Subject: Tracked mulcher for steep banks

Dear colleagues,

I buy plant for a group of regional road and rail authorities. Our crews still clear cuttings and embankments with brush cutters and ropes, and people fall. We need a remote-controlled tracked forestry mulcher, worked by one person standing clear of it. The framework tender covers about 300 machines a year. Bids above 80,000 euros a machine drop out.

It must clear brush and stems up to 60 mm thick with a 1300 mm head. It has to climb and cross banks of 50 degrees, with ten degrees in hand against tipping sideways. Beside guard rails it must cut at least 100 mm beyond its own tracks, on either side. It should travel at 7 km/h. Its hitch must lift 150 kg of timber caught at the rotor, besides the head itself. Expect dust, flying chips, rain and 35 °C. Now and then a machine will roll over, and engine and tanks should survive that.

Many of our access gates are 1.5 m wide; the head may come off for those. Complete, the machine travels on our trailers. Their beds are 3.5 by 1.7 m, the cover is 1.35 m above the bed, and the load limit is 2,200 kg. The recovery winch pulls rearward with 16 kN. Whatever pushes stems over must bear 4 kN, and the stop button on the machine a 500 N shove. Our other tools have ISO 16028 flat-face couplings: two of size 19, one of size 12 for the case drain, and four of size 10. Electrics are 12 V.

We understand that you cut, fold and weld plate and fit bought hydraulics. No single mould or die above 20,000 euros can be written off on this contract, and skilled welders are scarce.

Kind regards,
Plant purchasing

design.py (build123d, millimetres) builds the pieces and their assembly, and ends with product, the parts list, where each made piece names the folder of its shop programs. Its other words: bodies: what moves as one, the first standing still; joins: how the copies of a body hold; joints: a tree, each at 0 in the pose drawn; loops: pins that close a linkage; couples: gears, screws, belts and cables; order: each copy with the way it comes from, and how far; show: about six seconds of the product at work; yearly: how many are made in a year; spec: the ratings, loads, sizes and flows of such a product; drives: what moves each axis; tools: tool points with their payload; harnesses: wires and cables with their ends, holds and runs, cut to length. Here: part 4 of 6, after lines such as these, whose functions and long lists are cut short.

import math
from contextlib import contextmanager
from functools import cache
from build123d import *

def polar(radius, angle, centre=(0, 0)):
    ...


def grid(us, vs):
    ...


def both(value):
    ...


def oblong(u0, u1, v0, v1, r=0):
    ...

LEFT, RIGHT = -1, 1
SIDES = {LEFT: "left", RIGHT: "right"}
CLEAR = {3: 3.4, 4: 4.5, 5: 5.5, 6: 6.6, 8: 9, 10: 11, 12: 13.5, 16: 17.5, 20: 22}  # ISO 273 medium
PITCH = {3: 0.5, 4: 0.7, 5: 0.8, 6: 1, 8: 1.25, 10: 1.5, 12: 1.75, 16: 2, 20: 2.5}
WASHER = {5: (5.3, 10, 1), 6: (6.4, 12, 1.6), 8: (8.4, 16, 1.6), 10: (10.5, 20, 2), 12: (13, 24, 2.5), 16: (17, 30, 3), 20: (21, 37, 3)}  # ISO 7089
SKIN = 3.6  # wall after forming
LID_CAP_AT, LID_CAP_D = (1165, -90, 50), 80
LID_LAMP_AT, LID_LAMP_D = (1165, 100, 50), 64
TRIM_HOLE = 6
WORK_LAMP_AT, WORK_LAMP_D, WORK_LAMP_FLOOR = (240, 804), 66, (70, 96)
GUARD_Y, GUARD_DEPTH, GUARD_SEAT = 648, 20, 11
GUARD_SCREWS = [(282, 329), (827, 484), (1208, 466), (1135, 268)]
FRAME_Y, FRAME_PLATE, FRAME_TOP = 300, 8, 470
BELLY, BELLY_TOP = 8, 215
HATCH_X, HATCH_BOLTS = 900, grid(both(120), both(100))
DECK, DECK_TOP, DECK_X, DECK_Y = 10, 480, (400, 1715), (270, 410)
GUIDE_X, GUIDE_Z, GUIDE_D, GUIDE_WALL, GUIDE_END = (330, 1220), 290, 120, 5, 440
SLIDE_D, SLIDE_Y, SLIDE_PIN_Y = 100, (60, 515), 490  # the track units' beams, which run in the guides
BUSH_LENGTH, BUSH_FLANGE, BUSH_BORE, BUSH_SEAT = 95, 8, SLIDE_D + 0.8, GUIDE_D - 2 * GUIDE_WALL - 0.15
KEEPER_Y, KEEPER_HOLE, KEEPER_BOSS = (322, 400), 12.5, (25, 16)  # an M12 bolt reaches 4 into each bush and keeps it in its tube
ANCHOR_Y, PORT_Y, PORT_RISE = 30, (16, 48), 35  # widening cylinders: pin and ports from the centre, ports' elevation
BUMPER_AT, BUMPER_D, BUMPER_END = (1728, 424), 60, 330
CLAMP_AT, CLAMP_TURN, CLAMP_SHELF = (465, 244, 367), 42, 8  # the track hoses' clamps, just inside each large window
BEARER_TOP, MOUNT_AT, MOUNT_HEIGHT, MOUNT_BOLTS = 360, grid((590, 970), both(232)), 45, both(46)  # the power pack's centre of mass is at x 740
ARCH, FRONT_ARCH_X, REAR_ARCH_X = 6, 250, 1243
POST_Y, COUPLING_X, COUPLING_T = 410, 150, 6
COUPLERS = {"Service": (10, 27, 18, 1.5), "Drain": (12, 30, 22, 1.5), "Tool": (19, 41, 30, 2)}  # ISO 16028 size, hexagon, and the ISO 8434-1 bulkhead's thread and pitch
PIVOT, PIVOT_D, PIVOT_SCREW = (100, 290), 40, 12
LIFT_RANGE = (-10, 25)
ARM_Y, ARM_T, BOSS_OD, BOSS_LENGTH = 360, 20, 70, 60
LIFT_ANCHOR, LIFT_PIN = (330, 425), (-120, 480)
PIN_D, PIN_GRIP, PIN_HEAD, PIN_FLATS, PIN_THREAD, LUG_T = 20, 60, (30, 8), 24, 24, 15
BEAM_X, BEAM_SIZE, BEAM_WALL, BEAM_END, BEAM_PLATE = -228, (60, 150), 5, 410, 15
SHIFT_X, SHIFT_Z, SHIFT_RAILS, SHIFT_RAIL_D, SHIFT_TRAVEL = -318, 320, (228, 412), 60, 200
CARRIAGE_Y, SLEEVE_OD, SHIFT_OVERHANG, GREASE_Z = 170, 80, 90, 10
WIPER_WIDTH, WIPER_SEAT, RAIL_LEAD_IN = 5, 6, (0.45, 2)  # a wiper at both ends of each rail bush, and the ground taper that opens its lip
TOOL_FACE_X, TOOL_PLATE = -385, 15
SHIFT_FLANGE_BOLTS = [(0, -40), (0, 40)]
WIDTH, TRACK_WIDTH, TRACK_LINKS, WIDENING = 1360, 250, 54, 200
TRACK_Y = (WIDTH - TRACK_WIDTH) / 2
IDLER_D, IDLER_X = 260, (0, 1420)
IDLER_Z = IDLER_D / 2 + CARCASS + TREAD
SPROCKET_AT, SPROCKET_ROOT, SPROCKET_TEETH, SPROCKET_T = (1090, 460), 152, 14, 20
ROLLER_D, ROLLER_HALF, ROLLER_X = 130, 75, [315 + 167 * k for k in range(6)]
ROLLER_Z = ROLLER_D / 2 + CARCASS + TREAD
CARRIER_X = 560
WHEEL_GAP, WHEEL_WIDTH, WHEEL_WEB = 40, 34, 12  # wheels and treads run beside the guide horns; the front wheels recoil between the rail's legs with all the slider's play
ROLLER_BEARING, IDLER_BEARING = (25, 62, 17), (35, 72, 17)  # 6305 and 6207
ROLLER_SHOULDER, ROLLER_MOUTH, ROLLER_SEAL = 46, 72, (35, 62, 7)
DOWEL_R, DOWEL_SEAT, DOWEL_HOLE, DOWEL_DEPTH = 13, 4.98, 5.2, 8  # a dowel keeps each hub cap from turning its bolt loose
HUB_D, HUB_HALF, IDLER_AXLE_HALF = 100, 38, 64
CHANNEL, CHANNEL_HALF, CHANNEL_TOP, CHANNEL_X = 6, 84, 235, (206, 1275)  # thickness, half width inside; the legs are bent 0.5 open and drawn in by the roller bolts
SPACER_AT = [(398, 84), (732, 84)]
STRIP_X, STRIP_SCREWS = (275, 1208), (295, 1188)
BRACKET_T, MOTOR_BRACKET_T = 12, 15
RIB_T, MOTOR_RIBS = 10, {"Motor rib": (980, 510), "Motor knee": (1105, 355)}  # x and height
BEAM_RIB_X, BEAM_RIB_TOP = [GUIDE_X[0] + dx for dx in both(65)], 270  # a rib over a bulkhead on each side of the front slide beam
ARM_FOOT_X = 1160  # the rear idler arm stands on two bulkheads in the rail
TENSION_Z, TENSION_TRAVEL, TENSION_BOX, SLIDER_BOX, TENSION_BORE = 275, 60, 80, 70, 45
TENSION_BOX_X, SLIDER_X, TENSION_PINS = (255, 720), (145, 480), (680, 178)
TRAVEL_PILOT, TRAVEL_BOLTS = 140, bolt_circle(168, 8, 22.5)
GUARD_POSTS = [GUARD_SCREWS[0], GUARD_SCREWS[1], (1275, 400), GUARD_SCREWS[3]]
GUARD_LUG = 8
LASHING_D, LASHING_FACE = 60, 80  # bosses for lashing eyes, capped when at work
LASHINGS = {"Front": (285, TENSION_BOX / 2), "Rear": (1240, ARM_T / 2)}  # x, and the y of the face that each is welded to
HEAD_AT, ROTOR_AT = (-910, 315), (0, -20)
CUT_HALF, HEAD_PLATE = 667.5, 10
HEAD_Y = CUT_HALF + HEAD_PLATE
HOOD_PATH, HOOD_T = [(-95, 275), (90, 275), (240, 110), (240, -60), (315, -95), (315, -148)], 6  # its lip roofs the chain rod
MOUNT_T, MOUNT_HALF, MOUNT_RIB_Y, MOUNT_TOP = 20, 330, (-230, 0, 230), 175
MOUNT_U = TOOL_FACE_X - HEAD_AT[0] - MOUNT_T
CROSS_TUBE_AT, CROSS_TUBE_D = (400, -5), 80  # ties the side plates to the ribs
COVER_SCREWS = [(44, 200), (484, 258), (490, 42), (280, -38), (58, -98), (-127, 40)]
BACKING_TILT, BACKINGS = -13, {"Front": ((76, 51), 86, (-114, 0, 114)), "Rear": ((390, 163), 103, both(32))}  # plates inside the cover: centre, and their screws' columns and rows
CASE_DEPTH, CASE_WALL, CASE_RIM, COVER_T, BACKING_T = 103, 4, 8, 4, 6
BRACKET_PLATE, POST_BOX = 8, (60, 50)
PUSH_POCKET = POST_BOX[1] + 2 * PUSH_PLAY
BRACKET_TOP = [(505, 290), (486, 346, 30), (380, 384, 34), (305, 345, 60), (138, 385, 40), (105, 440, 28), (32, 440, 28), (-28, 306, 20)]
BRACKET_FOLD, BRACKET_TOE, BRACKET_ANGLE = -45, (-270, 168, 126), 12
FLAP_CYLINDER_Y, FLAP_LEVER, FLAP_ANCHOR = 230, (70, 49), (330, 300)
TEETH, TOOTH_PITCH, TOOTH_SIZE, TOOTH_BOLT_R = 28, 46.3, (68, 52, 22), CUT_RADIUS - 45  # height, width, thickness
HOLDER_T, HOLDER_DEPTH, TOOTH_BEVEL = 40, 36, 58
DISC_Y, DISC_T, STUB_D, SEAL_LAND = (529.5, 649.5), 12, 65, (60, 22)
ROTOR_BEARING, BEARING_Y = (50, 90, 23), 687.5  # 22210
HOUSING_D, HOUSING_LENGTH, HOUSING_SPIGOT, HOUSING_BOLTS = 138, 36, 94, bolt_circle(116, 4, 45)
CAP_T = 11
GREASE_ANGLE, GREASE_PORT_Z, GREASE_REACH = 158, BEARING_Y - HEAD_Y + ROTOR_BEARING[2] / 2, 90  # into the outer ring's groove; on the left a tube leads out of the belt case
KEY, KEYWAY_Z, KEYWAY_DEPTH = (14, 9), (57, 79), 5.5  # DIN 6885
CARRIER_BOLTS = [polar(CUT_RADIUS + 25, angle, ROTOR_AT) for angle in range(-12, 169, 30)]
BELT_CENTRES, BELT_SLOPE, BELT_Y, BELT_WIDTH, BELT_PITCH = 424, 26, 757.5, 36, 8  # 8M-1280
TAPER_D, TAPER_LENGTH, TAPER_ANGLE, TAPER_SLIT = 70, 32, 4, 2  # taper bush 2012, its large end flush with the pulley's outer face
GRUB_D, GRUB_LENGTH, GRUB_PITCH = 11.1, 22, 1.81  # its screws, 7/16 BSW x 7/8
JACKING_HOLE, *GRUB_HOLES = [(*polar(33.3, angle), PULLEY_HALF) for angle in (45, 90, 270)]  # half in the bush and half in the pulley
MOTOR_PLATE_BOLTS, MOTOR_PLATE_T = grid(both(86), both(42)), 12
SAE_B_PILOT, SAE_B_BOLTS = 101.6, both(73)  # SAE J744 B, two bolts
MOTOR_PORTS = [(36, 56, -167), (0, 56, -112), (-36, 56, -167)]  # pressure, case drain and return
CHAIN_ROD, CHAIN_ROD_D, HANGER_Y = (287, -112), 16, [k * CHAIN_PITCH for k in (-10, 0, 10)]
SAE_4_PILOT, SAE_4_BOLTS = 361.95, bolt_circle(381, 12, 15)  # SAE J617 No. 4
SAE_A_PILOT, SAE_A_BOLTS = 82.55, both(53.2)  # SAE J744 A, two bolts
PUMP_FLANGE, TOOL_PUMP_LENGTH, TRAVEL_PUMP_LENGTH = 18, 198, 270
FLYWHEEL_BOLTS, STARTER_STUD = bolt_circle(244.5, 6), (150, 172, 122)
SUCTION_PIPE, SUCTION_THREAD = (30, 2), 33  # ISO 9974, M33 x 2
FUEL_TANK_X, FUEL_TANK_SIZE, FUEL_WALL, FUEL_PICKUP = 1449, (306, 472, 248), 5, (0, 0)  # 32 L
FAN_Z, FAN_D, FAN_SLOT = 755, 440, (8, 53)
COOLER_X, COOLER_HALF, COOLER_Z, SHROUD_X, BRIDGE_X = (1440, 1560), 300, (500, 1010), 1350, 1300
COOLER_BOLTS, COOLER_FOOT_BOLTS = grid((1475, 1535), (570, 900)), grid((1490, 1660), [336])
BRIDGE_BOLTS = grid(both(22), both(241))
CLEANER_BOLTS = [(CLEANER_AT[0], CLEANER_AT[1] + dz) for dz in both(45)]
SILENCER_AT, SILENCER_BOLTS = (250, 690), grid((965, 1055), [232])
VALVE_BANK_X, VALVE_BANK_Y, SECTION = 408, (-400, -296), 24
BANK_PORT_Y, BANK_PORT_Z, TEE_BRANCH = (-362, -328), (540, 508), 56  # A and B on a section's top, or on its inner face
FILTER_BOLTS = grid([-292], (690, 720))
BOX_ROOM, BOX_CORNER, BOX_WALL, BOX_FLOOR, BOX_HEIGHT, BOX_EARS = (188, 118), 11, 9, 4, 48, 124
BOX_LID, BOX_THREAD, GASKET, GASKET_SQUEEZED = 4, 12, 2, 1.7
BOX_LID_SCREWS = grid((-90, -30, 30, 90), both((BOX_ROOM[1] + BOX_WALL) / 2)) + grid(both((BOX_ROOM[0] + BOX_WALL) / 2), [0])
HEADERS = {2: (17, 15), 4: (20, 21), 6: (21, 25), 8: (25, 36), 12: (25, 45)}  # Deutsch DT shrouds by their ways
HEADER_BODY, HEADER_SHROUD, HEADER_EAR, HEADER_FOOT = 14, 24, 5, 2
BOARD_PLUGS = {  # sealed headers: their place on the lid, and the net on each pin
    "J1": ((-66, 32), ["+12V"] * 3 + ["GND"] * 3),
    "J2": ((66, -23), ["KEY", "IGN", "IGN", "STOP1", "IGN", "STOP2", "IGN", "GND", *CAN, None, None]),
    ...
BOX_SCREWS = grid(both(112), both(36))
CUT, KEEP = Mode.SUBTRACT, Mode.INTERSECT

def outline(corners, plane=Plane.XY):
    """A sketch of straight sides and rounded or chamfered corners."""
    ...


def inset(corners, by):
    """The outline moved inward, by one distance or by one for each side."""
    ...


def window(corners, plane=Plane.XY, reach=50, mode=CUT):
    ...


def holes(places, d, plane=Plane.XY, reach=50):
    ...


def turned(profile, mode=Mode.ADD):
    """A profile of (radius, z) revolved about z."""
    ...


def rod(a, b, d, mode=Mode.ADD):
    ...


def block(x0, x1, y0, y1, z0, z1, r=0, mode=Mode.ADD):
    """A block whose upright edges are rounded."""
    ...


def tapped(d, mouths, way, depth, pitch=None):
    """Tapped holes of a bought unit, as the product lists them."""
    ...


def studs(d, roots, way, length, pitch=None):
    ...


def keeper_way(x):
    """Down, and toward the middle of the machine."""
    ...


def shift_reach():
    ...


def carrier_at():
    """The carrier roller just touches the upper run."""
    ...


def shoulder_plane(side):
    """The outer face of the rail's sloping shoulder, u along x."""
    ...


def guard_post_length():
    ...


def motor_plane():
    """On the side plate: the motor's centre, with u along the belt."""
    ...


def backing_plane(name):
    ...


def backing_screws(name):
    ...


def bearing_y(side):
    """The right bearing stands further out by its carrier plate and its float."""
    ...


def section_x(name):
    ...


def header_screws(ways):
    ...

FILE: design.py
def box_outline(r=0):
    return oblong(*both(BOX_ROOM[0] / 2 + BOX_WALL), *both(BOX_ROOM[1] / 2 + BOX_WALL), r)


def make_controller_tray():
    with BuildPart() as part:
        extrude(outline(box_outline()), BOX_HEIGHT)
        block(*both(BOX_EARS), *both(BOX_ROOM[1] / 2 + BOX_WALL), 0, BOX_FLOOR)
        block(*both(BOX_ROOM[0] / 2), *both(BOX_ROOM[1] / 2), BOX_FLOOR, BOX_HEIGHT, BOX_CORNER, CUT)
        holes(BOX_LID_SCREWS, 4, Plane.XY.offset(BOX_HEIGHT), BOX_THREAD)
        holes(BOX_LID_SCREWS, 4 - PITCH[4], Plane.XY.offset(BOX_HEIGHT), BOX_THREAD + 3 * PITCH[4])
        holes(BOX_SCREWS, CLEAR[6])
    return part.part


def box_cover(t):
    with BuildPart() as part:
        extrude(outline(inset(box_outline(2), -2)), t)
        holes(BOX_LID_SCREWS, CLEAR[4])
        for at, nets in BOARD_PLUGS.values():
            x, y = (size / 2 + 0.4 for size in HEADERS[len(nets)])
            window(oblong(*both(x), *both(y), 3), Plane((*at, 0)))
            holes(header_screws(len(nets)), CLEAR[3], Plane((*at, 0)))
    return part.part


def make_controller_lid():
    return box_cover(BOX_LID)


def make_controller_gasket():
    """One sheet seals the rim, each header's flange and every screw."""
    return box_cover(GASKET)


def stud_lamp(profile):
    with BuildPart() as part:
        turned([(0, -30), (8, -30), (8, 0), *profile])
    return part.part


def make_work_lamp():
    r = WORK_LAMP_D / 2
    return stud_lamp([(r - 6, 0), (r, 12), (r, 38, -2), (r - 5, 38), (r - 7, 33), (0, 40)])


def make_status_lamp():
    return stud_lamp([(LID_LAMP_D / 2, 0), (LID_LAMP_D / 2 - 3, 20, 8), (0, 22)])


def make_day_lamp():
    with BuildPart() as part:
        rod((0, 0, -30), (0, 0, 0), 16)
        block(*both(36), *both(14), 0, 9, 13)
        for x in both(20):
            rod((x, 0, 9), (x, 0, 13), 22)
    return part.part


def make_horn():
    with BuildPart() as part:
        turned([(0, -16), (4, -16), (4, 0), (18, 0), (18, 14), (42, 20), (42, 34, 5), (0, 36)])
    return part.part


def make_lid_bung():
    with BuildPart() as part:
        turned([(0, -12), (12, -12), (14, -4.2), (13, -4.2), (13, 0), (LID_CAP_D / 2, 0), (LID_CAP_D / 2, 7, 4), (0, 9)])
    return part.part


def push_in(d, height):
    r = TRIM_HOLE / 2
    with BuildPart() as part:
        turned([(0, -9), (r - 1, -9), (r + 0.7, -SKIN - 0.8), (r + 0.2, -SKIN - 0.8), (r + 0.2, 0), (d / 2, 0), (d / 2, height, 0.6 * height), (0, height)])
    return part.part


def make_trim_rivet():
    return push_in(14, 3)


def make_panel_buffer():
    return push_in(32, 14)


# ======================================================================== The list of pieces
S355, S235, WEAR, C45, SHAFT = "structural steel S355", "mild steel S235", "wear steel 450 HB", "steel C45", "hardened shaft steel"
ORANGE, BLACK, GREY, ZINC = "#f28a12 paint", "#24272c paint", "#40464e paint", "zinc steel"
GREEN_PLASTIC, BLACK_PLASTIC, RUBBER = "#38cc3c plastic", "#262a32 plastic", "black rubber"
PIECES = {}


def made(material, finish, *names, **more):
    for name in names:
        PIECES[name] = {"folder": name.lower().replace(" ", "_").replace("-", "_"), "material": material, "finish": finish, **more}


def bought(name, sold_as, finish, grams, material="steel", **more):
    PIECES[name] = {"bought": sold_as, "finish": finish, "material": material, "grams": grams, **more}


made(S355, BLACK, "Frame side", "Belly plate", "Sump hatch", "Guide tube", "Bumper", "Bumper cap", "Tow eye", "Left deck", "Right deck", "Engine bearer", "Gusset", "Pivot boss", "Keeper boss", "Tank stop", "Clamp shelf",
     "Front arch", "Rear arch", "Arch foot", "Front lid bar", "Rear lid bar", "Hood rail", "Lamp bar", "Coupling post", "Left coupling plate", "Right coupling plate", "Shelf", "Lift lug",
     "Lift arm", "Arm boss", "Lift beam", "Beam end plate", "Tool plate", "Rod lug", "Barrel lug", "Rail sleeve")
made("acetal (POM)", BLACK_PLASTIC, "Guide bush", "Guide liner")
made("phosphor bronze", "bronze", "Arm bush", "Rail bush")
made(SHAFT, "chrome", "Pivot shaft", "Shift rail")
made(S355, ZINC, "End cap")
made("alloy steel 42CrMo4", ZINC, "Cylinder pin")
bought("Wiper", "metal-cased wiper seal 60 x 68 x 5", RUBBER, 14, "rubber NBR")
bought("Lift barrel", "hydraulic cylinder 50/25 x 110, 180 bar", BLACK, 2700)
bought("Lift rod", PIECES["Lift barrel"]["bought"], "chrome", 1900)
bought("Shift barrel", "hydraulic cylinder 40/25 x 400, 180 bar, flange mounted, with pilot check valves", BLACK, 3900)
bought("Shift rod", PIECES["Shift barrel"]["bought"], "chrome", 2100, threads=studs(16, [(0, 0, shift_reach())], (0, 0, 1), 38))

made(S355, GREY, "Track rail", "Beam bracket", "Motor bracket", "Guard post", "Lug post", "Guard lug", "Tension box", "Tension slider", "Scraper", "Front idler arm", "Rear idler arm",
     "Idler hub", "Carrier bracket", "Slide beam", "Hub cap", "Rail bulkhead", "Rail end", "Beam rib", *MOTOR_RIBS, "Front lashing boss", "Rear lashing boss")
bought("Hub plug", "push-in rubber cover plug for a 40 mm bore", RUBBER, 12, "rubber NBR")
made(S355, ZINC, "Rail spacer", "Dust cap")
made(S235, ORANGE, "Rail strip")
made(WEAR, BLACK, "Sprocket")
made(C45, "blackened steel", "Idler axle", "Roller axle")
made("ductile iron", BLACK, "Idler wheel")
made("ductile iron", BLACK, "Track roller")
made("HDPE", "#3c4047 plastic", "Left guard", "Right guard")
bought("Rubber track", "rubber track belt 250 x 72 x 54 with steel cores", RUBBER, 72000, "rubber")
bought("Travel motor", "hydraulic track drive motor with planetary gearbox and spring brake, 390 cc, 320 bar", BLACK, 15000, threads=tapped(10, [(*p, 0) for p in TRAVEL_BOLTS], (0, 0, 1), 18))
bought("Travel hub", PIECES["Travel motor"]["bought"], BLACK, 9000, threads=tapped(10, [(*p, CHANNEL_HALF + CHANNEL - SPROCKET_T / 2) for p in TRAVEL_BOLTS], (0, 0, -1), 18))
bought("Roller inner ring", "ball bearing 6305-2RS", "steel", 80)
bought("Roller outer ring", "ball bearing 6305-2RS", "steel", 150)
bought("Roller seal", "radial shaft seal 35 x 62 x 7, mud cassette type, grease packed", RUBBER, 30, "rubber NBR")
bought("Idler inner ring", "ball bearing 6207-2RS", "steel", 100)
bought("Idler outer ring", "ball bearing 6207-2RS", "steel", 190)
bought("Widening barrel", "hydraulic cylinder 40/22 x 200, 180 bar, with pilot check valve", BLACK, 3600)
bought("Widening rod", PIECES["Widening barrel"]["bought"], "chrome", 1650)
bought("Tension barrel", "hydraulic cylinder 45/25 x 85, 180 bar, single-acting", BLACK, 3000)
bought("Tension rod", PIECES["Tension barrel"]["bought"], "chrome", 1450)

made(S355, GREY, "Left head side", "Right head side", "Bearing carrier", "Wrap ring", "Rotor hood", "Mount plate", "Mount rib", "Cross tube", "Mount deck", "Flap lug", "Rear case wall", "Front case wall",
     "Case rim", "Case guard", "Left push bracket", "Right push bracket", "Bracket cap", "Bracket web", "Skid flange", "Motor plate", "Tension lug", "Rod hanger", "Front backing plate", "Rear backing plate")
made(S355, BLACK, "Rotor tube", "Rotor disc", "Drive stub", "Idle stub", "Tooth holder", "Limiter", "Balance weight", "Chain rod", "Apron strip")
made("rubber NR", RUBBER, "Apron")
made(S355, ORANGE, "Belt cover", "Push post", "Push stay", "Crush sleeve", "Crossbar", "Horn plate", "Stay lug", "Knee brace", "Push comb", "Flap tube", "Flap end", "Flap skin", "Flap underside", "Flap lever")
made(S355, ZINC, "Flap pin", "Pin flag", "Bearing housing", "Seal cap", "Blind cap")
made(WEAR, GREY, "Skid sole", "Counter cutter")
made("alloy steel 42CrMo4", "blackened steel", "Tooth")
made("acetal (POM)", BLACK_PLASTIC, "Flap bush")
bought("Flap barrel", "hydraulic cylinder 40/20 x 105, 180 bar, with load-holding valve", BLACK, 2000)
bought("Flap rod", PIECES["Flap barrel"]["bought"], "chrome", 1200)
bought("Chain", "self-colour link chain DIN 5685 A 8 x 32, three links", BLACK, 150)
bought("Shim", "shim washer DIN 988 20 x 28 x 1.5", ZINC, 4)
bought("Grease tube", "grease nipple extension M6 x 90", ZINC, 42, threads=studs(6, [(0, 0, 0)], (0, 0, -1), 6) + tapped(6, [(0, 0, GREASE_REACH)], (0, 0, -1), 8))
bought("Key", "parallel key DIN 6885 A 14 x 9 x 36", "steel", 32)
bought("Circlip", "circlip DIN 471 50 x 2", "blackened steel", 10, "spring steel", flexible=True)
bought("Grease nipple", "grease nipple DIN 71412 M6", ZINC, 3, threads=studs(6, [(0, 0, 0)], (0, 0, -1), 5))
bought("Inner seal", "radial shaft seal 60 x 80 x 8", RUBBER, 30, "rubber NBR")
bought("Outer seal", "radial shaft seal 50 x 62 x 7", RUBBER, 15, "rubber NBR")
bought("Rotor inner ring", "spherical roller bearing 22210", "steel", 380)
bought("Rotor outer ring", "spherical roller bearing 22210", "steel", 220)
bought("Rotor pulley", "flanged timing pulley 8M-52-36 with taper bush 50", "blackened steel", 2530, threads=tapped(GRUB_D, GRUB_HOLES, (0, 0, -1), TAPER_LENGTH, GRUB_PITCH))
bought("Motor pulley", "timing pulley 8M-56-36 with taper bush 30", "blackened steel", 3140, threads=PIECES["Rotor pulley"]["threads"])
bought("Rotor taper bush", PIECES["Rotor pulley"]["bought"], "steel", 340, "cast iron")
bought("Motor taper bush", PIECES["Motor pulley"]["bought"], "steel", 630, "cast iron")
bought("Grub screw", "socket set screw 7/16 BSW x 7/8, supplied with the taper bush", "blackened steel", 15, threads=studs(GRUB_D, [(0, 0, 0)], (0, 0, -1), GRUB_LENGTH, GRUB_PITCH))
bought("Drive belt", "carbon-cord timing belt 8M-1280-36", RUBBER, 220, "rubber")
bought("Rotor motor", "hydraulic axial piston motor 30 cc, 320 bar, SAE B, with outboard bearing and run-down valves", BLACK, 13000, threads=tapped(20, MOTOR_PORTS, (0, -1, 0), 16, 1.5))
bought("Hose elbow", "swept hydraulic hose elbow with swivel stud and ferrule", "chrome", 380, threads=studs(20, [(0, 0, 0)], (0, 0, -1), 12, 1.5))
bought("Motor shaft", PIECES["Rotor motor"]["bought"], "steel", 3000)

made(S355, BLACK, "Pump plate", "Left cooler bracket", "Right cooler bracket", "Fan bridge", "Tank trough", "Tank front", "Tank end", "Tank top", "Tank boss",
     "Suction boss", "Filler neck", "Filter flange", "Tank bearer", "Console")
made(S235, BLACK, "Tank strap", "Battery strap", "Battery tray", "Side grille", "Lid grille", "Gill grille", "Fan guard", "Rear grille", "Duct floor")
made("foam", RUBBER, "Cooler baffle")
made(S235, "steel", "Suction pipe", "Tank baffle")

made(S235, ORANGE, "Front hoop", "Rear hoop", "Roll bar skin", "Roll bar foot")
made("stainless steel 304", "stainless steel", "Switch plate", "Intake stack")
made("HDPE", BLACK_PLASTIC, "Fuel tank")
made("ASA", GREEN_PLASTIC, "Hood lid", "Left panel", "Right panel")
made("ASA", BLACK_PLASTIC, "Nose", "Cowl")
made("aluminium 6061-T6", "aluminium", "Controller tray")
made("aluminium 5052-H32", "aluminium", "Controller lid")
made("silicone", RUBBER, "Controller gasket")
made("FR4", "green plastic", "Controller board")
bought("Engine", "three-cylinder common-rail turbo diesel engine 1.9 L, 42 kW at 2600 rpm, SAE 4, with starter, alternator and control unit", "#55595e paint", 233000, "cast iron",
       threads=tapped(10, [(0, *p) for p in SAE_4_BOLTS], (1, 0, 0), 24) + tapped(10, [(40, *p) for p in FLYWHEEL_BOLTS], (1, 0, 0), 22) + studs(8, [STARTER_STUD], (-1, 0, 0), 12))
bought("Main fuse", "stud-mounted fuse holder M8 with 30 A fuse", "#b3201a plastic", 45, "PA6-GF30", threads=tapped(8, [(0, 0, 0)], (0, 0, 1), 14))
bought("Engine mount", "captive cone engine mount M12, 60 Shore, 200 kg", RUBBER, 450, threads=tapped(12, [(0, 0, MOUNT_HEIGHT)], (0, 0, -1), 24))
bought("Flywheel coupling", "curved-tooth flywheel coupling, SAE 8 polyamide flange on a crowned steel hub, 15-tooth SAE B-B spline, 310 Nm", "steel", 1800)
bought("Tool pump", "closed-loop piston pump 32 cc, 320 bar, SAE B with 15-tooth B-B shaft and through drive, 12 V proportional control", "#33373c paint", 24000,
       threads=tapped(12, [(0, y, -TOOL_PUMP_LENGTH) for y in SAE_B_BOLTS], (0, 0, 1), 22))
bought("Travel pump", "tandem closed-loop piston pump 2 x 20 cc, 320 bar, SAE B with 15-tooth B-B shaft, 12 V proportional control, with 9 cc charge pump, charge filter and brake release valve", "#33373c paint", 31000,
       threads=tapped(10, [(0, y, -TRAVEL_PUMP_LENGTH) for y in SAE_A_BOLTS], (0, 0, 1), 22))
bought("Gear pump", "gear pump 9 cc, 180 bar, SAE A", "aluminium", 3200)
bought("Silencer", "insulated double-skin exhaust silencer with oxidation catalyst and spark arrester", "stainless steel", 8000, threads=tapped(8, [(*p, 770) for p in SILENCER_BOLTS], (0, 0, -1), 10))
bought("Air cleaner", "air cleaner, 5 inch, with clipped service cover at the outlet end", BLACK_PLASTIC, 1500, "PP", threads=tapped(8, [(REAR_ARCH_X - ARCH / 2, *p) for p in CLEANER_BOLTS], (-1, 0, 0), 18))
bought("Precleaner", "cyclone precleaner for a 60 mm stack", "#16181c plastic", 600, "PP")
bought("Intake hose", "moulded intake hose, 50 bore", "#77787a plastic", 600, "rubber EPDM")
bought("Hose clip", "worm-drive hose clip DIN 3017, 50 to 70", ZINC, 25)
bought("Stack clip", "worm-drive hose clip DIN 3017, 60 to 80", ZINC, 28)
bought("Cooler", "combination radiator, intercooler and oil cooler with shroud", "#2c2e31 paint", 30000, "aluminium 6061-T6",
       threads=[t for side in SIDES for t in tapped(8, [(x, side * COOLER_HALF, z) for x, z in COOLER_BOLTS], (0, -side, 0), 20)] + tapped(8, [(SHROUD_X, y, FAN_Z + z) for y, z in BRIDGE_BOLTS], (1, 0, 0), 20))
bought("Fan motor", "hydraulic fan motor 8 cc with 12 V 18 W reversing valve, case drain and 440 mm fan", "aluminium", 3600, threads=tapped(8, [(0, y, 0) for y in both(52)], (0, 0, 1), 14))
bought("Fan", PIECES["Fan motor"]["bought"], BLACK_PLASTIC, 1800, "PA6-GF30")
for fitting, sold_as, finish, grams in (("Oil cap", "pressurising filler breather cap, 0.35 bar", BLACK_PLASTIC, 180), ("Drain plug", "magnetic drain plug", ZINC, 70), ("Sight glass", "oil level sight plug", "brass", 50),
                                        ("Oil sensor", "oil temperature sensor, NTC, 190 probe, Deutsch DT socket", "brass", 110), ("Tank union", "hydraulic tank union", ZINC, 110)):
    bought(fitting, sold_as, finish, grams, threads=studs(20, [(0, 0, 0)], (0, 0, -1), 14, 1.5))
bought("Return filter", "in-tank return filter, 10 micron, with bypass, flange seal and outlet tube", BLACK, 1300)
bought("Suction union", "swivel suction elbow M33 x 2 for 25 bore, with strainer", ZINC, 380, threads=studs(SUCTION_THREAD, [(0, 0, 0)], (0, 0, -1), 18, 2))
bought("Fuel filler", "weld-on filler elbow with screw cap", BLACK_PLASTIC, 220, "HDPE")
bought("Fuel pickup", "push-in fuel pickup and return union, with weighted flexible suction hose and roll-over breather", BLACK_PLASTIC, 130, "rubber NBR")
bought("Valve bank", "proportional valve bank, 180 bar, 12 V CAN actuators: inlet and five spools, the lift's with load checks that its float position opens", ZINC, 11000,
       threads=tapped(12, [(section_x("lift"), VALVE_BANK_Y[1], z - DECK_TOP) for z in BANK_PORT_Z], (0, -1, 0), 14, 1.5))
bought("Lift tee", "hydraulic swivel run tee 6L, M12 x 1.5 stud", ZINC, 110, threads=studs(12, [(0, 0, 0)], (0, 0, -1), 12, 1.5))
bought("Large clamp", "twin hose clamp DIN 3015-3, 2 x 20, with cover plate", BLACK_PLASTIC, 75, "PP")
bought("Small clamp", "twin hose clamp DIN 3015-3, 2 x 12, with cover plate", BLACK_PLASTIC, 50, "PP")
bought("Large grommet", "rubber edge grommet for a 165 x 82 window in 8 mm plate", RUBBER, 60, "rubber EPDM")
bought("Small grommet", "rubber edge grommet for a 110 x 80 window in 8 mm plate", RUBBER, 45, "rubber EPDM")
bought("Track valve", "track tension and widening manifold: 63 bar reducing valve, check valve, 180 bar relief, recoil accumulator charged to 155 bar", ZINC, 3200)
bought("Pressure filter", "in-line hydraulic pressure filter, 250 bar, 10 micron", "#d8dadc paint", 3200, threads=tapped(8, [(FRONT_ARCH_X + ARCH / 2, *p) for p in FILTER_BOLTS], (1, 0, 0), 18))
for (coupler, (bore_size, _, stud_d, stud_pitch)), grams in zip(COUPLERS.items(), (480, 620, 1100)):
    bought(f"{coupler} coupling", f"flat-face quick coupling ISO 16028 size {bore_size}, bulkhead", "chrome", grams, threads=studs(stud_d, [(0, 0, 0)], (0, 0, -1), 34, stud_pitch))
    bought(f"Bulkhead nut M{stud_d}", f"bulkhead lock nut ISO 8434-1 M{stud_d} x {stud_pitch}", ZINC, grams // 22, threads=tapped(stud_d, [(0, 0, 0)], (0, 0, 1), 8, stud_pitch))
bought("Battery", "starter battery 12 V 60 Ah AGM, case L2", "#6b6f75 plastic", 17500, "PP")
bought("Isolator", "battery isolator switch 12 V 250 A", "#b3201a plastic", 250, "PA6-GF30")
bought("Stop button", "emergency stop button 22 mm, 2 NC positive opening, 12 V 6 A, IP67", "#d8231d plastic", 60, "PA6", threads=studs(22, [(0, 0, 0)], (0, 0, -1), 18, 1))
bought("Key switch", "key switch 22 mm, 12 V 6 A, IP67", BLACK_PLASTIC, 70, "PA6", threads=studs(22, [(0, 0, 0)], (0, 0, -1), 18, 1))
bought("Panel nut", "ring nut M22 x 1", BLACK_PLASTIC, 3, "PA6", threads=tapped(22, [(0, 0, 0)], (0, 0, 1), 6, 1))
bought("Display", "CAN engine display with tilt sensor, 12 V 3 W", "#16181c plastic", 300, "PC", threads=tapped(6, [(x, 0, 0) for x in both(60)], (0, 0, 1), 12))
bought("Receiver", "2.4 GHz safety radio receiver with two stop contacts, CAN, 12 V 3 W", "#d9b21c plastic", 450, "PC")
bought("Fuse box", "sealed fuse and relay box 12 V 40 A", BLACK_PLASTIC, 400, "PA6-GF30")
for lamp, sold_as, finish, grams in (("Work lamp", "LED work lamp 12 V 12 W, Superseal socket", "#59616b plastic", 220), ("Day lamp", "twin LED lamp 12 V 4 W, Superseal socket", "#f4f6fa plastic", 80),
                                     ("Status lamp", "amber LED warning lamp 12 V 3 W, Superseal socket", "#f07a14 plastic", 70)):
    bought(lamp, sold_as, finish, grams, "PC", threads=studs(16, [(0, 0, 0)], (0, 0, -1), 30))
PIECES["Clinch nut"], PIECES["Dowel"] = {"bought": "CLINCH M6"}, {"bought": "ISO2338 5x16"}
for header_ways in HEADERS:
    bought(f"Header DT{header_ways}", f"sealed flanged board header, Deutsch DT15, {header_ways}-way, 13 A, IP67", "#6b6f75 plastic", 14 + 3 * header_ways, "PBT-GF30",
           threads=tapped(3, [(*at, 0) for at in header_screws(header_ways)], (0, 0, -1), 6) + tapped(3, [(*max(header_screws(header_ways)), -HEADER_BODY)], (0, 0, 1), 6))
bought("Horn", "disc horn 12 V 24 W, blade terminals", BLACK, 200, threads=studs(8, [(0, 0, 0)], (0, 0, -1), 16))
bought("Trim rivet", "push-in trim rivet for a 6 mm hole", BLACK_PLASTIC, 1, "TPE")
bought("Panel buffer", "push-in rubber buffer 32 x 14 for a 6 mm hole", RUBBER, 12, "rubber EPDM")
bought("Stop collar", "yellow background plate 60 for a 22 mm emergency stop button", "#f2cf1d plastic", 3, "PA6")
bought("Rotor sign", "self-adhesive warning sign 80 x 80: wait until the rotor has stopped", "#f2cf1d plastic", 8, "PC")
bought("Lid bung", "rubber service bung for a 25 mm hole", GREEN_PLASTIC, 50, "rubber EPDM")


# ======================================================================== Putting it together
UP, DOWN, FORE, AFT = (0, 0, 1), (0, 0, -1), (-1, 0, 0), (1, 0, 0)
HOME = Location()
PLACES, BODIES, JOINS, ORDER = {}, {"frame": []}, [], []
JOINTS, LOOPS, COUPLES, DRIVES, HARNESSES = [], [], [], [], []
SOCKETS = {}
open_steps, open_bodies = [ORDER], ["frame"]


def out(side):
    return 0, side, 0


def upright(y, x=0, z=0, turn=0):
    """Stands a plate on edge along the machine, turned anticlockwise as seen from the left."""
    return Pos(x, y, z) * Rot(90, 0, 0) * Rot(0, 0, turn)


def crosswise(x):
    """Stands a plate across the machine."""
    return Location(Plane.YZ.offset(x))


def facing(at, way):
    """Puts a piece's origin at a point, with its z along a direction."""
    return Location(Plane(tuple(at), x_dir=(1, 0, 0) if abs(tuple(way)[0]) < 1e-9 else None, z_dir=tuple(way)))


def spot(place, *point):
    return (place * Pos(*point)).position


def heading(place, *way):
    return spot(place, *way) - place.position


def copy_of(piece, at, body=None):
    PLACES.setdefault(piece, []).append(at)
    name = f"{piece}-{len(PLACES[piece])}"
    BODIES.setdefault(body or open_bodies[-1], []).append(name)
    return name


def step(names, way=None, travel=300, **more):
    open_steps[-1].append({"put": names, **({"from": [round(v, 6) for v in way], "travel": travel} if way is not None else {}), **more})


def join(kind, name, *others):
    JOINS.extend([name, other, kind] for other in others)


def put(piece, at=HOME, way=None, travel=300, body=None, weld=(), press=(), glue=(), **more):
    """One copy: its place, its body, the way it comes in, and what it is joined to."""
    name = copy_of(piece, at, body)
    step([name], way, travel, **more)
    for kind, others in (("weld", weld), ("press", press), ("glue", glue)):
        join(kind, name, *others)
    return name


def put_unit(parts, way=None, travel=300, **more):
    """A bought unit of a fixed and a moving part: (piece, place, body) for each."""
    names = [copy_of(*part) for part in parts]
    step(names, way, travel, **more)
    return names


@contextmanager
def group(name, way=None, travel=300, **more):
    """What is built aside, then brought in as one."""
    open_steps.append([])
    yield
    steps = open_steps.pop()
    open_steps[-1].append({"group": name, "steps": steps})
    step(["@" + name], way, travel, **more)


@contextmanager
def moving_with(body):
    open_bodies.append(body)
    yield
    open_bodies.pop()


def screw(kind, d, length, at, way, washer=False, nut=None, travel=None, path=None):
    """A screw whose head bears at a point and comes from a direction; nut is the grip to its lock nut."""
    at, way = Vector(at), Vector(way)
    seat, name = at, f"{kind} M{d}x{length}"
    if washer:
        PIECES[f"Washer M{d}"] = {"bought": f"ISO7089 M{d}"}
        put(f"Washer M{d}", facing(at, way), way, 20)
        seat = at + way * WASHER[d][2]
    standard = {"Bolt": "ISO4017", "Cap screw": "ISO4762", "Button screw": "ISO7380", "Set screw": "ISO4026"}[kind]
    PIECES[name] = {"bought": f"{standard} M{d}x{length}", "finish": ZINC}
    name = put(name, facing(seat, way), path=path) if path else put(name, facing(seat, way), way, travel or length + 5)
    if nut:
        lock_nut(d, at - way * nut, -way)
    return name


def lock_nut(d, at, way, travel=None, path=None):
    PIECES[f"Lock nut M{d}"] = {"bought": f"ISO7040 M{d}"}
    return put(f"Lock nut M{d}", facing(at, way), path=path) if path else put(f"Lock nut M{d}", facing(at, way), way, travel or 2 * d)


def joint(name, kind, on, at, axis, span=None, **more):
    """A joint that moves the body of its own name."""
    JOINTS.append({"name": name, "type": kind, "on": on, "moves": name, "at": list(at), "axis": list(axis), **({"range": list(span)} if span else {}), **more})


def drive(name, by, rated, peak, speed, brake=True):
    DRIVES.append({"joint": name, "by": by, "rated": rated, "peak": peak, "speed": speed, "brake": brake})


def cylinder_place(base, pin, y):
    """A cylinder in a plane along the machine, from its base pin toward its rod pin, its ports uppermost."""
    way = Vector(pin[0] - base[0], 0, pin[1] - base[1]).normalized()
    return Location(Plane((base[0], y, base[1]), x_dir=(way.Z, 0, -way.X), z_dir=way))


def pin_joint(at, y, side, body):
    with moving_with(body):
        put("Cylinder pin", facing((at[0], y + side * PIN_GRIP / 2, at[1]), out(side)), out(side), 90)
        lock_nut(16, (at[0], y - side * PIN_GRIP / 2, at[1]), out(-side), 80)


def link_cylinder(kind, name, base, pin, y, side, fixed, moved):
    """A cylinder pinned between two bodies: it swings on the first, and its rod closes the loop."""
    place = cylinder_place(base, pin, y)
    pair = put_unit([(f"{kind} barrel", place, f"{name} barrel"), (f"{kind} rod", place, f"{name} rod")], path=[[0, 0, 70], [0, -side * 120, 0], [0, 0, 300]])
    pin_joint(base, y, side, fixed)
    pin_joint(pin, y, side, f"{name} rod")
    joint(f"{name} barrel", "hinge", fixed, place.position, (0, 1, 0))
    joint(f"{name} rod", "slide", f"{name} barrel", place.position, heading(place, 0, 0, 1))
    LOOPS.append({"between": [f"{name} rod", moved], "at": [pin[0], y, pin[1]], "axis": [0, 1, 0]})
    return pair


def weld_frame():
    """MAG fillet welds throughout; the frame is painted as one."""
    belly = put("Belly plate")
    walls = {side: put("Frame side", upright(side * (FRAME_Y - FRAME_PLATE / 2)), out(side), weld=[belly]) for side in SIDES}
    guides = [put("Guide tube", Pos(x, 0, GUIDE_Z) * Rot(0, 0, turn), out(LEFT), 900, weld=walls.values()) for x, turn in zip(GUIDE_X, (0, 180))]
    for x, guide in zip(GUIDE_X, guides):
        for y in both(KEEPER_Y[0]) + both(KEEPER_Y[1]):
            put("Keeper boss", facing(Vector(x, y, GUIDE_Z) + keeper_way(x) * GUIDE_D / 2, keeper_way(x)), keeper_way(x), 100, weld=[guide])
    bumper = put("Bumper", upright(0, *BUMPER_AT), out(LEFT), 900, weld=walls.values())
    for side in SIDES:
        put("Bumper cap", upright(side * (BUMPER_END + 2), *BUMPER_AT), out(side), weld=[bumper])
    put("Tow eye", upright(0, *BUMPER_AT, 45), AFT, weld=[bumper])
    for x, y in MOUNT_AT:
        side = int(math.copysign(1, y))
        root = Pos(x, side * (FRAME_Y - FRAME_PLATE), BEARER_TOP) * Rot(0, 0, 90 + 90 * side)
        bearer = put("Engine bearer", root * Pos(0, 0, -6), UP, weld=[walls[side]])
        put("Gusset", root * Pos(0, 0, -12) * crosswise(0), out(-side), 150, weld=[bearer, walls[side]])
    for side, hand in SIDES.items():
        put("Pivot boss", upright(side * (ARM_Y - BOSS_LENGTH / 2 - 76), *PIVOT) * Rot(0, 90 + 90 * side, 0), out(side), weld=[walls[side]])
        for y in both((PIN_GRIP - LUG_T) / 2):
            put("Lift lug", upright(side * (ARM_Y + y)), UP, weld=guides[:1])
        post = put("Coupling post", upright(side * POST_Y), FORE, weld=guides[:1])
        put(f"{hand.title()} coupling plate", HOME, UP, weld=[post])
        put("Clamp shelf", Pos(CLAMP_AT[0], side * CLAMP_AT[1], CLAMP_AT[2] - CLAMP_SHELF / 2) * Rot(0, 0, 90 - 90 * side), UP, weld=[walls[side]])
        put(f"{hand.title()} deck", Pos(0, 0, DECK_TOP - DECK / 2), UP, weld=[walls[side]])
        put("Tank stop", Pos(0, 0, BELLY_TOP) * crosswise(FUEL_TANK_X + side * (FUEL_TANK_SIZE[0] / 2 + 3)), UP, weld=[belly])
    put("Sump hatch", Pos(HATCH_X, 0, BELLY_TOP - 1.5 * BELLY), DOWN, 100)
    for x, y in HATCH_BOLTS:
        screw("Bolt", 8, 16, (HATCH_X + x, y, BELLY_TOP - 2 * BELLY), DOWN)


def cap_ends(at, half):
    for side in SIDES:
        put("End cap", upright(side * (half + 4), *at), out(side), 30)
        screw("Bolt", 12, 30, (at[0], side * (half + 8), at[1]), out(side))


def fit_nipple(at, outside):
    put("Grease nipple", at * Pos(0, outside / 2, GREASE_Z) * Rot(-90, 0, 0), heading(at, 0, 1, 0), 30)


def fit_hitch():
    with group("hitch", FORE, 500), moving_with("lift"):
        beam = put("Lift beam", upright(0, BEAM_X, SHIFT_Z))
        bosses = {}
        for side in SIDES:
            put("Beam end plate", upright(side * (BEAM_END + BEAM_PLATE / 2)), out(side), weld=[beam])
            arm = put("Lift arm", upright(side * ARM_Y), AFT, weld=[beam])
            at = upright(side * ARM_Y + BOSS_LENGTH / 2, *PIVOT)
            bosses[put("Arm boss", at, out(side), weld=[arm])] = at, side
        for boss, (at, side) in bosses.items():
            put("Arm bush", at, out(side), press=[boss])
            fit_nipple(at, BOSS_OD)
        with group("carriage", FORE), moving_with("side shift"):
            tool_plate, sleeves = put("Tool plate", crosswise(TOOL_FACE_X + TOOL_PLATE / 2)), {}
            for side, name in ((LEFT, "Barrel lug"), (RIGHT, "Rod lug")):
                lug = put(name, upright(side * CARRIAGE_Y), AFT, weld=[tool_plate])
                for z in SHIFT_RAILS:
                    at = upright(side * CARRIAGE_Y + BOSS_LENGTH / 2, SHIFT_X, z, 180 * (z < SHIFT_Z))
                    sleeves[put("Rail sleeve", at, out(side), weld=[lug])] = at, side
            for name, (at, side) in sleeves.items():
                put("Rail bush", at, out(side), press=[name])
                for z, way in ((-WIPER_WIDTH, RIGHT), (BOSS_LENGTH, LEFT)):
                    put("Wiper", at * Pos(0, 0, z), out(way), 30, press=[name])
                fit_nipple(at, SLEEVE_OD)
        for z in SHIFT_RAILS:
            put("Shift rail", upright(0, SHIFT_X, z), out(LEFT), 950)
            cap_ends((SHIFT_X, z), BEAM_END + BEAM_PLATE)
        place = upright(-BEAM_END - BEAM_PLATE, SHIFT_X, SHIFT_Z) * Rot(0, 180, 0)
        shifter = put_unit([("Shift barrel", place, "lift"), ("Shift rod", place, "side shift")], out(LEFT), 700)
        for u, v in SHIFT_FLANGE_BOLTS:
            screw("Bolt", 12, 25, spot(place, u, v, -12), out(LEFT))
        with moving_with("side shift"):
            lock_nut(16, (SHIFT_X, CARRIAGE_Y + LUG_T / 2, SHIFT_Z), out(RIGHT))
    put("Pivot shaft", upright(0, *PIVOT), out(LEFT), 900)
    cap_ends(PIVOT, ARM_Y + BOSS_LENGTH / 2 + 1)
    joint("lift", "hinge", "frame", (PIVOT[0], 0, PIVOT[1]), (0, 1, 0), LIFT_RANGE)
    joint("side shift", "slide", "lift", (SHIFT_X, 0, SHIFT_Z), (0, 1, 0), both(SHIFT_TRAVEL))
    for side, hand in SIDES.items():
        screw("Set screw", 10, 16, (PIVOT[0], side * (ARM_Y - BOSS_LENGTH / 2 - 76 + PIVOT_SCREW), PIVOT[1] + PIVOT_D / 2 + 16), UP)
        lifter = link_cylinder("Lift", f"{hand} lift", LIFT_ANCHOR, LIFT_PIN, side * ARM_Y, side, "frame", "lift")
    drive("lift", lifter, 6800, 7500, 20)  # two annuli of 1473 mm2 at 180 bar on the shortest arm, 142; one of the two cylinders is named
    drive("side shift", shifter, 11000, 13700, 100)


def fit_bearing(kind, place, side, shaft, housing, inner_body, outer_body):
    inner, outer = put_unit([(f"{kind} inner ring", place, inner_body), (f"{kind} outer ring", place, outer_body)], out(side), 120)
    join("press", inner, shaft)
    if housing:
        join("press", outer, housing)


def fit_roller(name, unit, x, y, z, way):
    with group(name, way, 200):
        shell = put("Track roller", upright(y, x, z), body=name)
        shaft = put("Roller axle", upright(y, x, z), out(LEFT))
        for end in SIDES:
            at = facing((x, y + end * ROLLER_SHOULDER, z), out(end))
            fit_bearing("Roller", at, end, shaft, shell, unit, name)
            put("Roller seal", at * Pos(0, 0, ROLLER_BEARING[2] + 1.5), out(end), 50, name, press=[shell])
            put("Dust cap", at * Pos(0, 0, ROLLER_BEARING[2]), out(end), 50)
    for end in SIDES:
        screw("Bolt", 12, 30, (x, y + end * (CHANNEL_HALF + CHANNEL), z), out(end), washer=end * y > 0)
    joint(name, "hinge", unit, (x, y, z), (0, -1, 0))
    return shell


def fit_idler(name, carrier, hub, x, y):
    with moving_with(name):
        shaft = put("Idler axle", upright(y, x, IDLER_Z), out(LEFT))
        for end in SIDES:
            at = lambda reach: facing((x, y + end * reach, IDLER_Z), out(end))
            fit_bearing("Idler", at(HUB_HALF - IDLER_BEARING[2]), end, shaft, hub, name, carrier)
            wheel = put("Idler wheel", at(WHEEL_GAP), out(end), 100)
            put("Dowel", at(IDLER_AXLE_HALF - DOWEL_DEPTH) * Pos(DOWEL_R, 0, 0), out(end), 40, press=[shaft])
            cap = put("Hub cap", at(WHEEL_GAP + WHEEL_WEB), out(end), 50)
            screw("Bolt", 16, 35, at(WHEEL_GAP + WHEEL_WEB + 24).position, out(end))
            put("Hub plug", at(WHEEL_GAP + WHEEL_WEB + 36), out(end), 30, press=[cap])
    joint(name, "hinge", carrier, (x, y, IDLER_Z), (0, -1, 0))
    return wheel


def weld_track_frame(side):
    """Gives the hub of the rear idler."""
    y, wall = side * TRACK_Y, side * (TRACK_Y - CHANNEL_HALF - CHANNEL)
    rail = put("Track rail", Pos(0, y, 0))
    box = put("Tension box", Pos(0, y, TENSION_Z), UP, weld=[rail])
    put("Carrier bracket", Pos(CARRIER_X, y, 0), UP, weld=[box])
    for x in (*BEAM_RIB_X, *(x for x, _ in MOTOR_RIBS.values()), ARM_FOOT_X + RIB_T):
        put("Rail bulkhead", Pos(0, y, 0) * crosswise(x), DOWN, weld=[rail])
    closer = put("Rail end", Pos(0, y, 0) * crosswise(CHANNEL_X[1] - RIB_T / 2), DOWN, weld=[rail])
    arm = put("Rear idler arm", upright(y), AFT, weld=[rail, closer])
    hub = put("Idler hub", upright(y, IDLER_X[1], IDLER_Z), out(side), weld=[arm])
    for (name, (x, _)), mate in zip(LASHINGS.items(), (box, arm)):
        put(f"{name} lashing boss", facing((x, y + side * LASHING_FACE, CHANNEL_TOP + LASHING_D / 2), out(side)), out(side), weld=[mate])
    brackets = [put(name, upright(wall - side * t / 2), out(-side), weld=[rail]) for name, t in (("Beam bracket", BRACKET_T), ("Motor bracket", MOTOR_BRACKET_T))]
    for name, (x, _) in MOTOR_RIBS.items():
        put(name, Pos(x, y, 0) * Rot(0, 0, 90 - 90 * side) * crosswise(0), UP, weld=[rail, brackets[1]])
    for x, mates in zip(GUIDE_X, ([brackets[0], box], brackets[1:])):
        put("Slide beam", facing((x, side * SLIDE_PIN_Y, GUIDE_Z), out(side)), out(-side), weld=mates)
    for x in BEAM_RIB_X:
        put("Beam rib", Pos(x, y, 0) * Rot(0, 0, 90 - 90 * side) * crosswise(0), UP, weld=[rail, box, brackets[0]])
    for k, (x, z) in enumerate(GUARD_POSTS):
        name, length = ("Guard post", guard_post_length()) if (x, z) in GUARD_SCREWS else ("Lug post", guard_post_length() - GUARD_LUG)
        post = put(name, facing((x, wall + side * length / 2, z), out(side)), out(side), weld=[brackets[k > 0]])
        if name == "Lug post":
            put("Guard lug", upright(wall + side * (length + GUARD_LUG / 2)), out(side), weld=[post])
    return hub


def fit_widening(side):
    unit = f"{SIDES[side]} widening"
    for x in GUIDE_X:
        place = Location(Plane((x, side * ANCHOR_Y, GUIDE_Z), x_dir=UP, z_dir=out(side)))
        spreader = put_unit([("Widening barrel", place, "frame"), ("Widening rod", place, unit)], out(side), 520)
        screw("Bolt", 16, 150, (x + GUIDE_D / 2, side * ANCHOR_Y, GUIDE_Z), AFT, nut=GUIDE_D)
        for name, y in (("Guide liner", GUIDE_END - 2 * BUSH_LENGTH), ("Guide bush", GUIDE_END)):
            put(name, Location(Plane((x, side * y, GUIDE_Z), x_dir=keeper_way(x), z_dir=out(side))), out(side))
        for y in KEEPER_Y:
            screw("Bolt", 12, 25, Vector(x, side * y, GUIDE_Z) + keeper_way(x) * (GUIDE_D / 2 + KEEPER_BOSS[1]), keeper_way(x))
    joint(unit, "slide", "frame", (GUIDE_X[0], side * GUIDE_END, GUIDE_Z), out(side), (0, WIDENING))
    drive(unit, spreader, 26000, 31500, 50)  # two annuli of 876 mm2 at 180 bar; one of the two cylinders is named

def fit_track_unit(side):
    hand, y = SIDES[side], side * TRACK_Y
    unit, tensioner, sprocket = f"{hand} widening", f"{hand} tensioner", f"{hand} sprocket"
    joint(tensioner, "slide", unit, (TENSION_BOX_X[0], y, TENSION_Z), AFT, (0, TENSION_TRAVEL))  # forward, the track itself is the stop
    joint(sprocket, "hinge", unit, (SPROCKET_AT[0], y, SPROCKET_AT[1]), (0, -1, 0))
    with group(f"{hand} track unit", out(side), 600), moving_with(unit):
        wheels = {f"{hand} rear idler": fit_idler(f"{hand} rear idler", unit, weld_track_frame(side), IDLER_X[1], y)}
        for k, x in enumerate(ROLLER_X, 1):
            wheels[f"{hand} roller {k}"] = fit_roller(f"{hand} roller {k}", unit, x, y, ROLLER_Z, DOWN)
        for x, z in SPACER_AT:
            put("Rail spacer", upright(y, x, z), DOWN, 100)
            for end in SIDES:
                screw("Bolt", 10, 25, (x, y + end * (CHANNEL_HALF + CHANNEL), z), out(end))
        place = cylinder_place((TENSION_PINS[0], TENSION_Z), (TENSION_PINS[1], TENSION_Z), y)
        pusher = put_unit([("Tension barrel", place, unit), ("Tension rod", place, tensioner)], FORE, 700)
        screw("Bolt", 16, 100, (TENSION_PINS[0], y + side * TENSION_BOX / 2, TENSION_Z), out(side), nut=TENSION_BOX)
        with moving_with(tensioner):
            with group(f"{hand} idler slide", FORE, 450):
                slider = put("Tension slider", Pos(0, y, TENSION_Z))
                scraper = put("Scraper", Pos(0, y, 0) * crosswise(SLIDER_X[0] - 5), FORE, weld=[slider])
                arm = put("Front idler arm", upright(y), FORE, weld=[scraper])
                hub = put("Idler hub", upright(y, IDLER_X[0], IDLER_Z), out(side), weld=[arm])
                wheels[f"{hand} front idler"] = fit_idler(f"{hand} front idler", tensioner, hub, IDLER_X[0], y)
            screw("Bolt", 16, 90, (TENSION_PINS[1], y + side * SLIDER_BOX / 2, TENSION_Z), out(side), nut=SLIDER_BOX)
        place = facing((SPROCKET_AT[0], y - side * (CHANNEL_HALF + CHANNEL), SPROCKET_AT[1]), out(side))
        motor = put_unit([("Travel motor", place, unit), ("Travel hub", place, sprocket)], out(side))
        for u, v in TRAVEL_BOLTS:
            screw("Cap screw", 10, 30, spot(place, u, v, -MOTOR_BRACKET_T), out(-side))
        with moving_with(sprocket):
            wheel = put("Sprocket", upright(y, *SPROCKET_AT), path=[[0, side * 76, 0], [0, 0, 400]])
            for u, v in TRAVEL_BOLTS:
                screw("Cap screw", 10, 35, (SPROCKET_AT[0] + u, y + side * SPROCKET_T / 2, SPROCKET_AT[1] + v), out(side))
        put("Rail strip", place := Pos(0, y, 0) * Location(shoulder_plane(side).offset(1.5)), out(side), 60)
        for x in STRIP_SCREWS:
            screw("Button screw", 6, 10, spot(place, x, 0, 1.5), shoulder_plane(side).z_dir)
        for boss in (PLACES[f"{name} lashing boss"][-1] for name in LASHINGS):
            put("End cap", boss * Pos(0, 0, 4), out(side), 30)
            screw("Bolt", 12, 30, spot(boss, 0, 0, 8), out(side))
    with moving_with(unit):
        for x, way, travel in zip(GUIDE_X, (1, -1), (125, 340)):
            screw("Cap screw", 16, 120, (x + way * SLIDE_D / 2, side * SLIDE_PIN_Y, GUIDE_Z), (way, 0, 0), nut=SLIDE_D, travel=travel)
        wheels[f"{hand} carrier roller"] = fit_roller(f"{hand} carrier roller", unit, CARRIER_X, y, carrier_at()[1], UP)
        track = put("Rubber track", upright(y), in_place="wound")
        put(f"{hand.title()} guard", facing((0, side * GUARD_Y, 0), out(side)), out(side))
        for x, z in GUARD_SCREWS:
            screw("Bolt", 8, 16, (x, side * (GUARD_Y + GUARD_SEAT), z), out(side), washer=True)
    COUPLES.extend({"follows": name, "drive": sprocket, "between": [follower, wheel], "belt": track} for name, follower in wheels.items())
    drive(sprocket, motor, 1500, 1900, 800)
    # 1590 mm2. A reducing valve tensions the track with 63 bar, 10 kN, and a check valve locks that oil in. The idler gives only when the accumulator's
    # gas charge of 155 bar is passed, at 24.6 kN; the sprocket's peak pull in reverse puts 23.4 kN on it. The relief valve opens at 180 bar.
    drive(tensioner, pusher, 24600, 28600, 30)


HEAD = Pos(HEAD_AT[0], 0, HEAD_AT[1])
ROTOR = HEAD * Pos(ROTOR_AT[0], 0, ROTOR_AT[1])


def on_head(point, y=None):
    """A point of the head's side view in the machine's frame: in its side view, or in space."""
    x, z = HEAD_AT[0] + point[0], HEAD_AT[1] + point[1]
    return (x, z) if y is None else (x, y, z)


def weld_housing():
    hood = put("Rotor hood", HEAD)
    ribs = [put("Mount rib", HEAD * upright(y), AFT, weld=[hood]) for y in MOUNT_RIB_Y]
    for y in HANGER_Y:
        put("Rod hanger", HEAD * upright(y), DOWN, weld=[hood])
    tube = put("Cross tube", HEAD * upright(0, *CROSS_TUBE_AT), out(LEFT), 1400, weld=ribs)
    walls = {side: put(f"{hand.title()} head side", HEAD * upright(side * (CUT_HALF + HEAD_PLATE / 2)), out(side), weld=[hood, tube]) for side, hand in SIDES.items()}
    put("Wrap ring", ROTOR * upright(8 - CUT_HALF), out(RIGHT), 100, weld=[walls[LEFT]])
    mount = put("Mount plate", HEAD * crosswise(MOUNT_U + MOUNT_T / 2), AFT, weld=ribs)
    top = put("Mount deck", HEAD * Pos(0, 0, MOUNT_TOP + HOOD_T / 2), UP, weld=[hood, mount, ribs[0], ribs[2]])
    for y in both((PIN_GRIP - LUG_T) / 2):
        put("Flap lug", HEAD * upright(FLAP_CYLINDER_Y + y), UP, weld=[top])
    wall = HEAD * upright(-HEAD_Y)
    put("Tension lug", wall * Location(motor_plane()) * crosswise(-142), out(LEFT), weld=[walls[LEFT]])
    case = [put(name, wall, out(LEFT), weld=[walls[LEFT]]) for name in ("Rear case wall", "Front case wall")]
    put("Case rim", wall * Pos(0, 0, CASE_DEPTH + CASE_RIM / 2), out(LEFT), weld=case)
    put("Case guard", wall, out(LEFT), weld=[walls[LEFT]])
    slope = math.degrees(math.atan2(BRACKET_TOE[1] - BRACKET_TOP[-1][1], BRACKET_TOE[0] - BRACKET_TOP[-1][0]))
    for side, hand in SIDES.items():
        edgewise = Rot(-90 * side, 0, 0)
        web = put("Bracket web", HEAD * upright(side * HEAD_Y, 170, 362, -14) * edgewise, out(side), weld=[walls[side]])
        cap = put("Bracket cap", HEAD * upright(side * HEAD_Y, BRACKET_FOLD - 4, 288, slope) * edgewise, out(side), weld=[walls[side]])
        put(f"{hand.title()} push bracket", HEAD * upright(side * (HEAD_Y + PUSH_POCKET + BRACKET_PLATE / 2)), out(side), weld=[web, cap])


def build_rotor():
    """Teeth stand in opposite pairs, and the pairs step round the tube. The welded rotor is straightened, and both journals are ground on one axis.
    It is then balanced in two planes to ISO 21940 G6.3, 1.4 kg mm a plane: the two weights of each, 15 kg mm apiece, are spread to suit and welded on."""
    tube, stubs = put("Rotor tube", ROTOR * upright(0)), {}
    for side, name in ((LEFT, "Drive stub"), (RIGHT, "Idle stub")):
        with group(name.lower(), out(side)):
            stubs[side] = put(name, ROTOR * facing((0, side * bearing_y(side), 0), out(side)))
            discs = [put("Rotor disc", ROTOR * upright(side * y), out(side), weld=[stubs[side]]) for y in DISC_Y]
        join("weld", tube, *discs)
    stations = [ROTOR * upright((k - (TEETH - 1) / 2) * TOOTH_PITCH, turn=180 * k + k // 2 * 6 * 360 / TEETH) for k in range(TEETH)]
    for at in stations:
        put("Tooth holder", at, heading(at, 1, -0.2, 0).normalized(), 150, weld=[tube])
        put("Limiter", at, heading(at, *polar(1, 68), 0), 150, weld=[tube])
    for (station, inward), angle in grid(((stations[0], -1), (stations[-1], 1)), (125, 305)):
        at = station * Pos(0, 0, inward * TOOTH_PITCH / 2) * Rot(0, 0, angle)
        put("Balance weight", at, heading(at, 1, 0, 0), 150, weld=[tube])
    for at in stations:
        put("Tooth", at * Pos(TOOTH_BOLT_R, 0, 0) * Rot(-90, 0, 0), heading(at, 1, 0, 0), 100)
        screw("Cap screw", 16, 55, spot(at, TOOTH_BOLT_R, -HOLDER_DEPTH, 0), heading(at, 0, -1, 0))
    return stubs


def fit_pulley(kind, at, shaft, body):
    """Pulley and slack bush slide on by hand. The grub screws, tightened in turn to 30 Nm, then shut the bush on the shaft, with no thrust on the bearings."""
    with moving_with(body), group(f"{kind.lower()} pulley", out(LEFT)):
        wheel, bush = put_unit([(f"{kind} pulley", at), (f"{kind} taper bush", at)])
        for hole in GRUB_HOLES:
            put("Grub screw", at * Pos(hole), out(LEFT), GRUB_LENGTH + 5)
    join("clamp", bush, shaft)
    return wheel


def fit_rotor():
    with group("rotor", out(RIGHT), 1540), moving_with("rotor"):
        stubs = build_rotor()
    with group("bearing carrier", path=[[0, 48, 0], [0, 200, -20]]):
        carrier = put("Bearing carrier", HEAD * upright(HEAD_Y + HEAD_PLATE / 2))
        put("Wrap ring", ROTOR * upright(HEAD_Y - 8), out(LEFT), weld=[carrier])
    for at in CARRIER_BOLTS:
        screw("Bolt", 10, 20, on_head(at, HEAD_Y + HEAD_PLATE), out(RIGHT))
    for side in SIDES:
        face = ROTOR * facing((0, side * (HEAD_Y + HEAD_PLATE * (side == RIGHT)), 0), out(side)) * Rot(0, 0, 90 + 90 * side)
        port = face * Rot(0, 0, GREASE_ANGLE) * Pos(HOUSING_D / 2, 0, GREASE_PORT_Z) * Rot(0, 90, 0)
        housing = put("Bearing housing", face, out(side))
        put("Inner seal", face * Pos(0, 0, -1), out(side), press=[housing])
        shoulder = ROTOR * facing((0, side * bearing_y(side), 0), out(side))
        fit_bearing("Rotor", shoulder, side, stubs[side], None, "rotor", "side shift")
        join("snap", put("Circlip", shoulder * Pos(0, 0, ROTOR_BEARING[2]), out(side), 100, "rotor"), stubs[side])
        face *= Pos(0, 0, HOUSING_LENGTH)
        if side == LEFT:
            with group("seal cap", out(side)):
                cap = put("Seal cap", face)
                put("Outer seal", face * Pos(0, 0, 2), out(-side), 50, press=[cap])
        else:
            put("Blind cap", face, out(side))
        for u, v in HOUSING_BOLTS:
            screw("Bolt", 10, 60, spot(face, u, v, CAP_T), out(side), washer=True)
        if side == LEFT:
            put("Grease tube", port, heading(port, 0, 0, 1), 250)
        put("Grease nipple", port * Pos(0, 0, GREASE_REACH * (side == LEFT)), heading(port, 0, 0, 1), 150)
    bay = HEAD * upright(-HEAD_Y) * Location(motor_plane())
    put("Motor plate", bay * Pos(0, 0, MOTOR_PLATE_T / 2), path=[[0, -60, 0], [-83, 0, -39], [0, -200, 0]])
    for u, v in MOTOR_PLATE_BOLTS:
        screw("Bolt", 10, 25, spot(bay, u, v, MOTOR_PLATE_T), out(LEFT), washer=True)
    lock_nut(10, spot(bay, -149.5, 0, 10), heading(bay, -1, 0, 0))
    screw("Bolt", 10, 60, spot(bay, -172, 0, 10), heading(bay, -1, 0, 0))  # tensions the belt
    motor = put_unit([("Rotor motor", bay, "side shift"), ("Motor shaft", bay, "rotor motor")], path=[[0, 115, 0], [0, 0, 400]])
    for v in SAE_B_BOLTS:
        screw("Cap screw", 12, 30, spot(bay, 0, v, -18), out(RIGHT))
    for port in MOTOR_PORTS:
        put("Hose elbow", bay * Pos(port) * Rot(-90, 0, 0), heading(bay, 0, 1, 0), 30)
    put("Key", ROTOR * upright(-BEARING_Y, ROTOR_BEARING[0] / 2 - KEYWAY_DEPTH), AFT, 20, "rotor")
    driven = fit_pulley("Rotor", ROTOR * upright(-BELT_Y), stubs[LEFT], "rotor")
    driver = fit_pulley("Motor", bay * Pos(0, 0, BELT_Y - HEAD_Y), motor[1], "rotor motor")
    belt = put("Drive belt", ROTOR * upright(-BELT_Y, turn=BELT_SLOPE), in_place="wound")  # an endless belt, laid on with the motor slid forward
    cover = HEAD_Y + CASE_DEPTH + CASE_RIM
    with group("belt cover", out(LEFT)):
        put("Belt cover", HEAD * upright(-cover - COVER_T / 2))
        for name in BACKINGS:
            place = HEAD * upright(BACKING_T / 2 - cover) * Location(backing_plane(name))
            put(f"{name} backing plate", place, out(RIGHT))
            for at in backing_screws(name):
                screw("Button screw", 6, 10, spot(place, *at, BACKING_T / 2 + COVER_T), out(LEFT))
    for at in COVER_SCREWS:
        screw("Button screw", 8, 12, on_head(at, -cover - COVER_T), out(LEFT))
    joint("rotor", "hinge", "side shift", on_head(ROTOR_AT, 0), (0, -1, 0))
    joint("rotor motor", "hinge", "side shift", bay.position, (0, -1, 0))
    COUPLES.append({"follows": "rotor motor", "drive": "rotor", "between": [driver, driven], "belt": belt})
    drive("rotor", motor, 120, 142, 18000, brake=False)  # 30 cc at 320 bar and 83 L/min, through 56 to 52 teeth; it runs down over relief valves
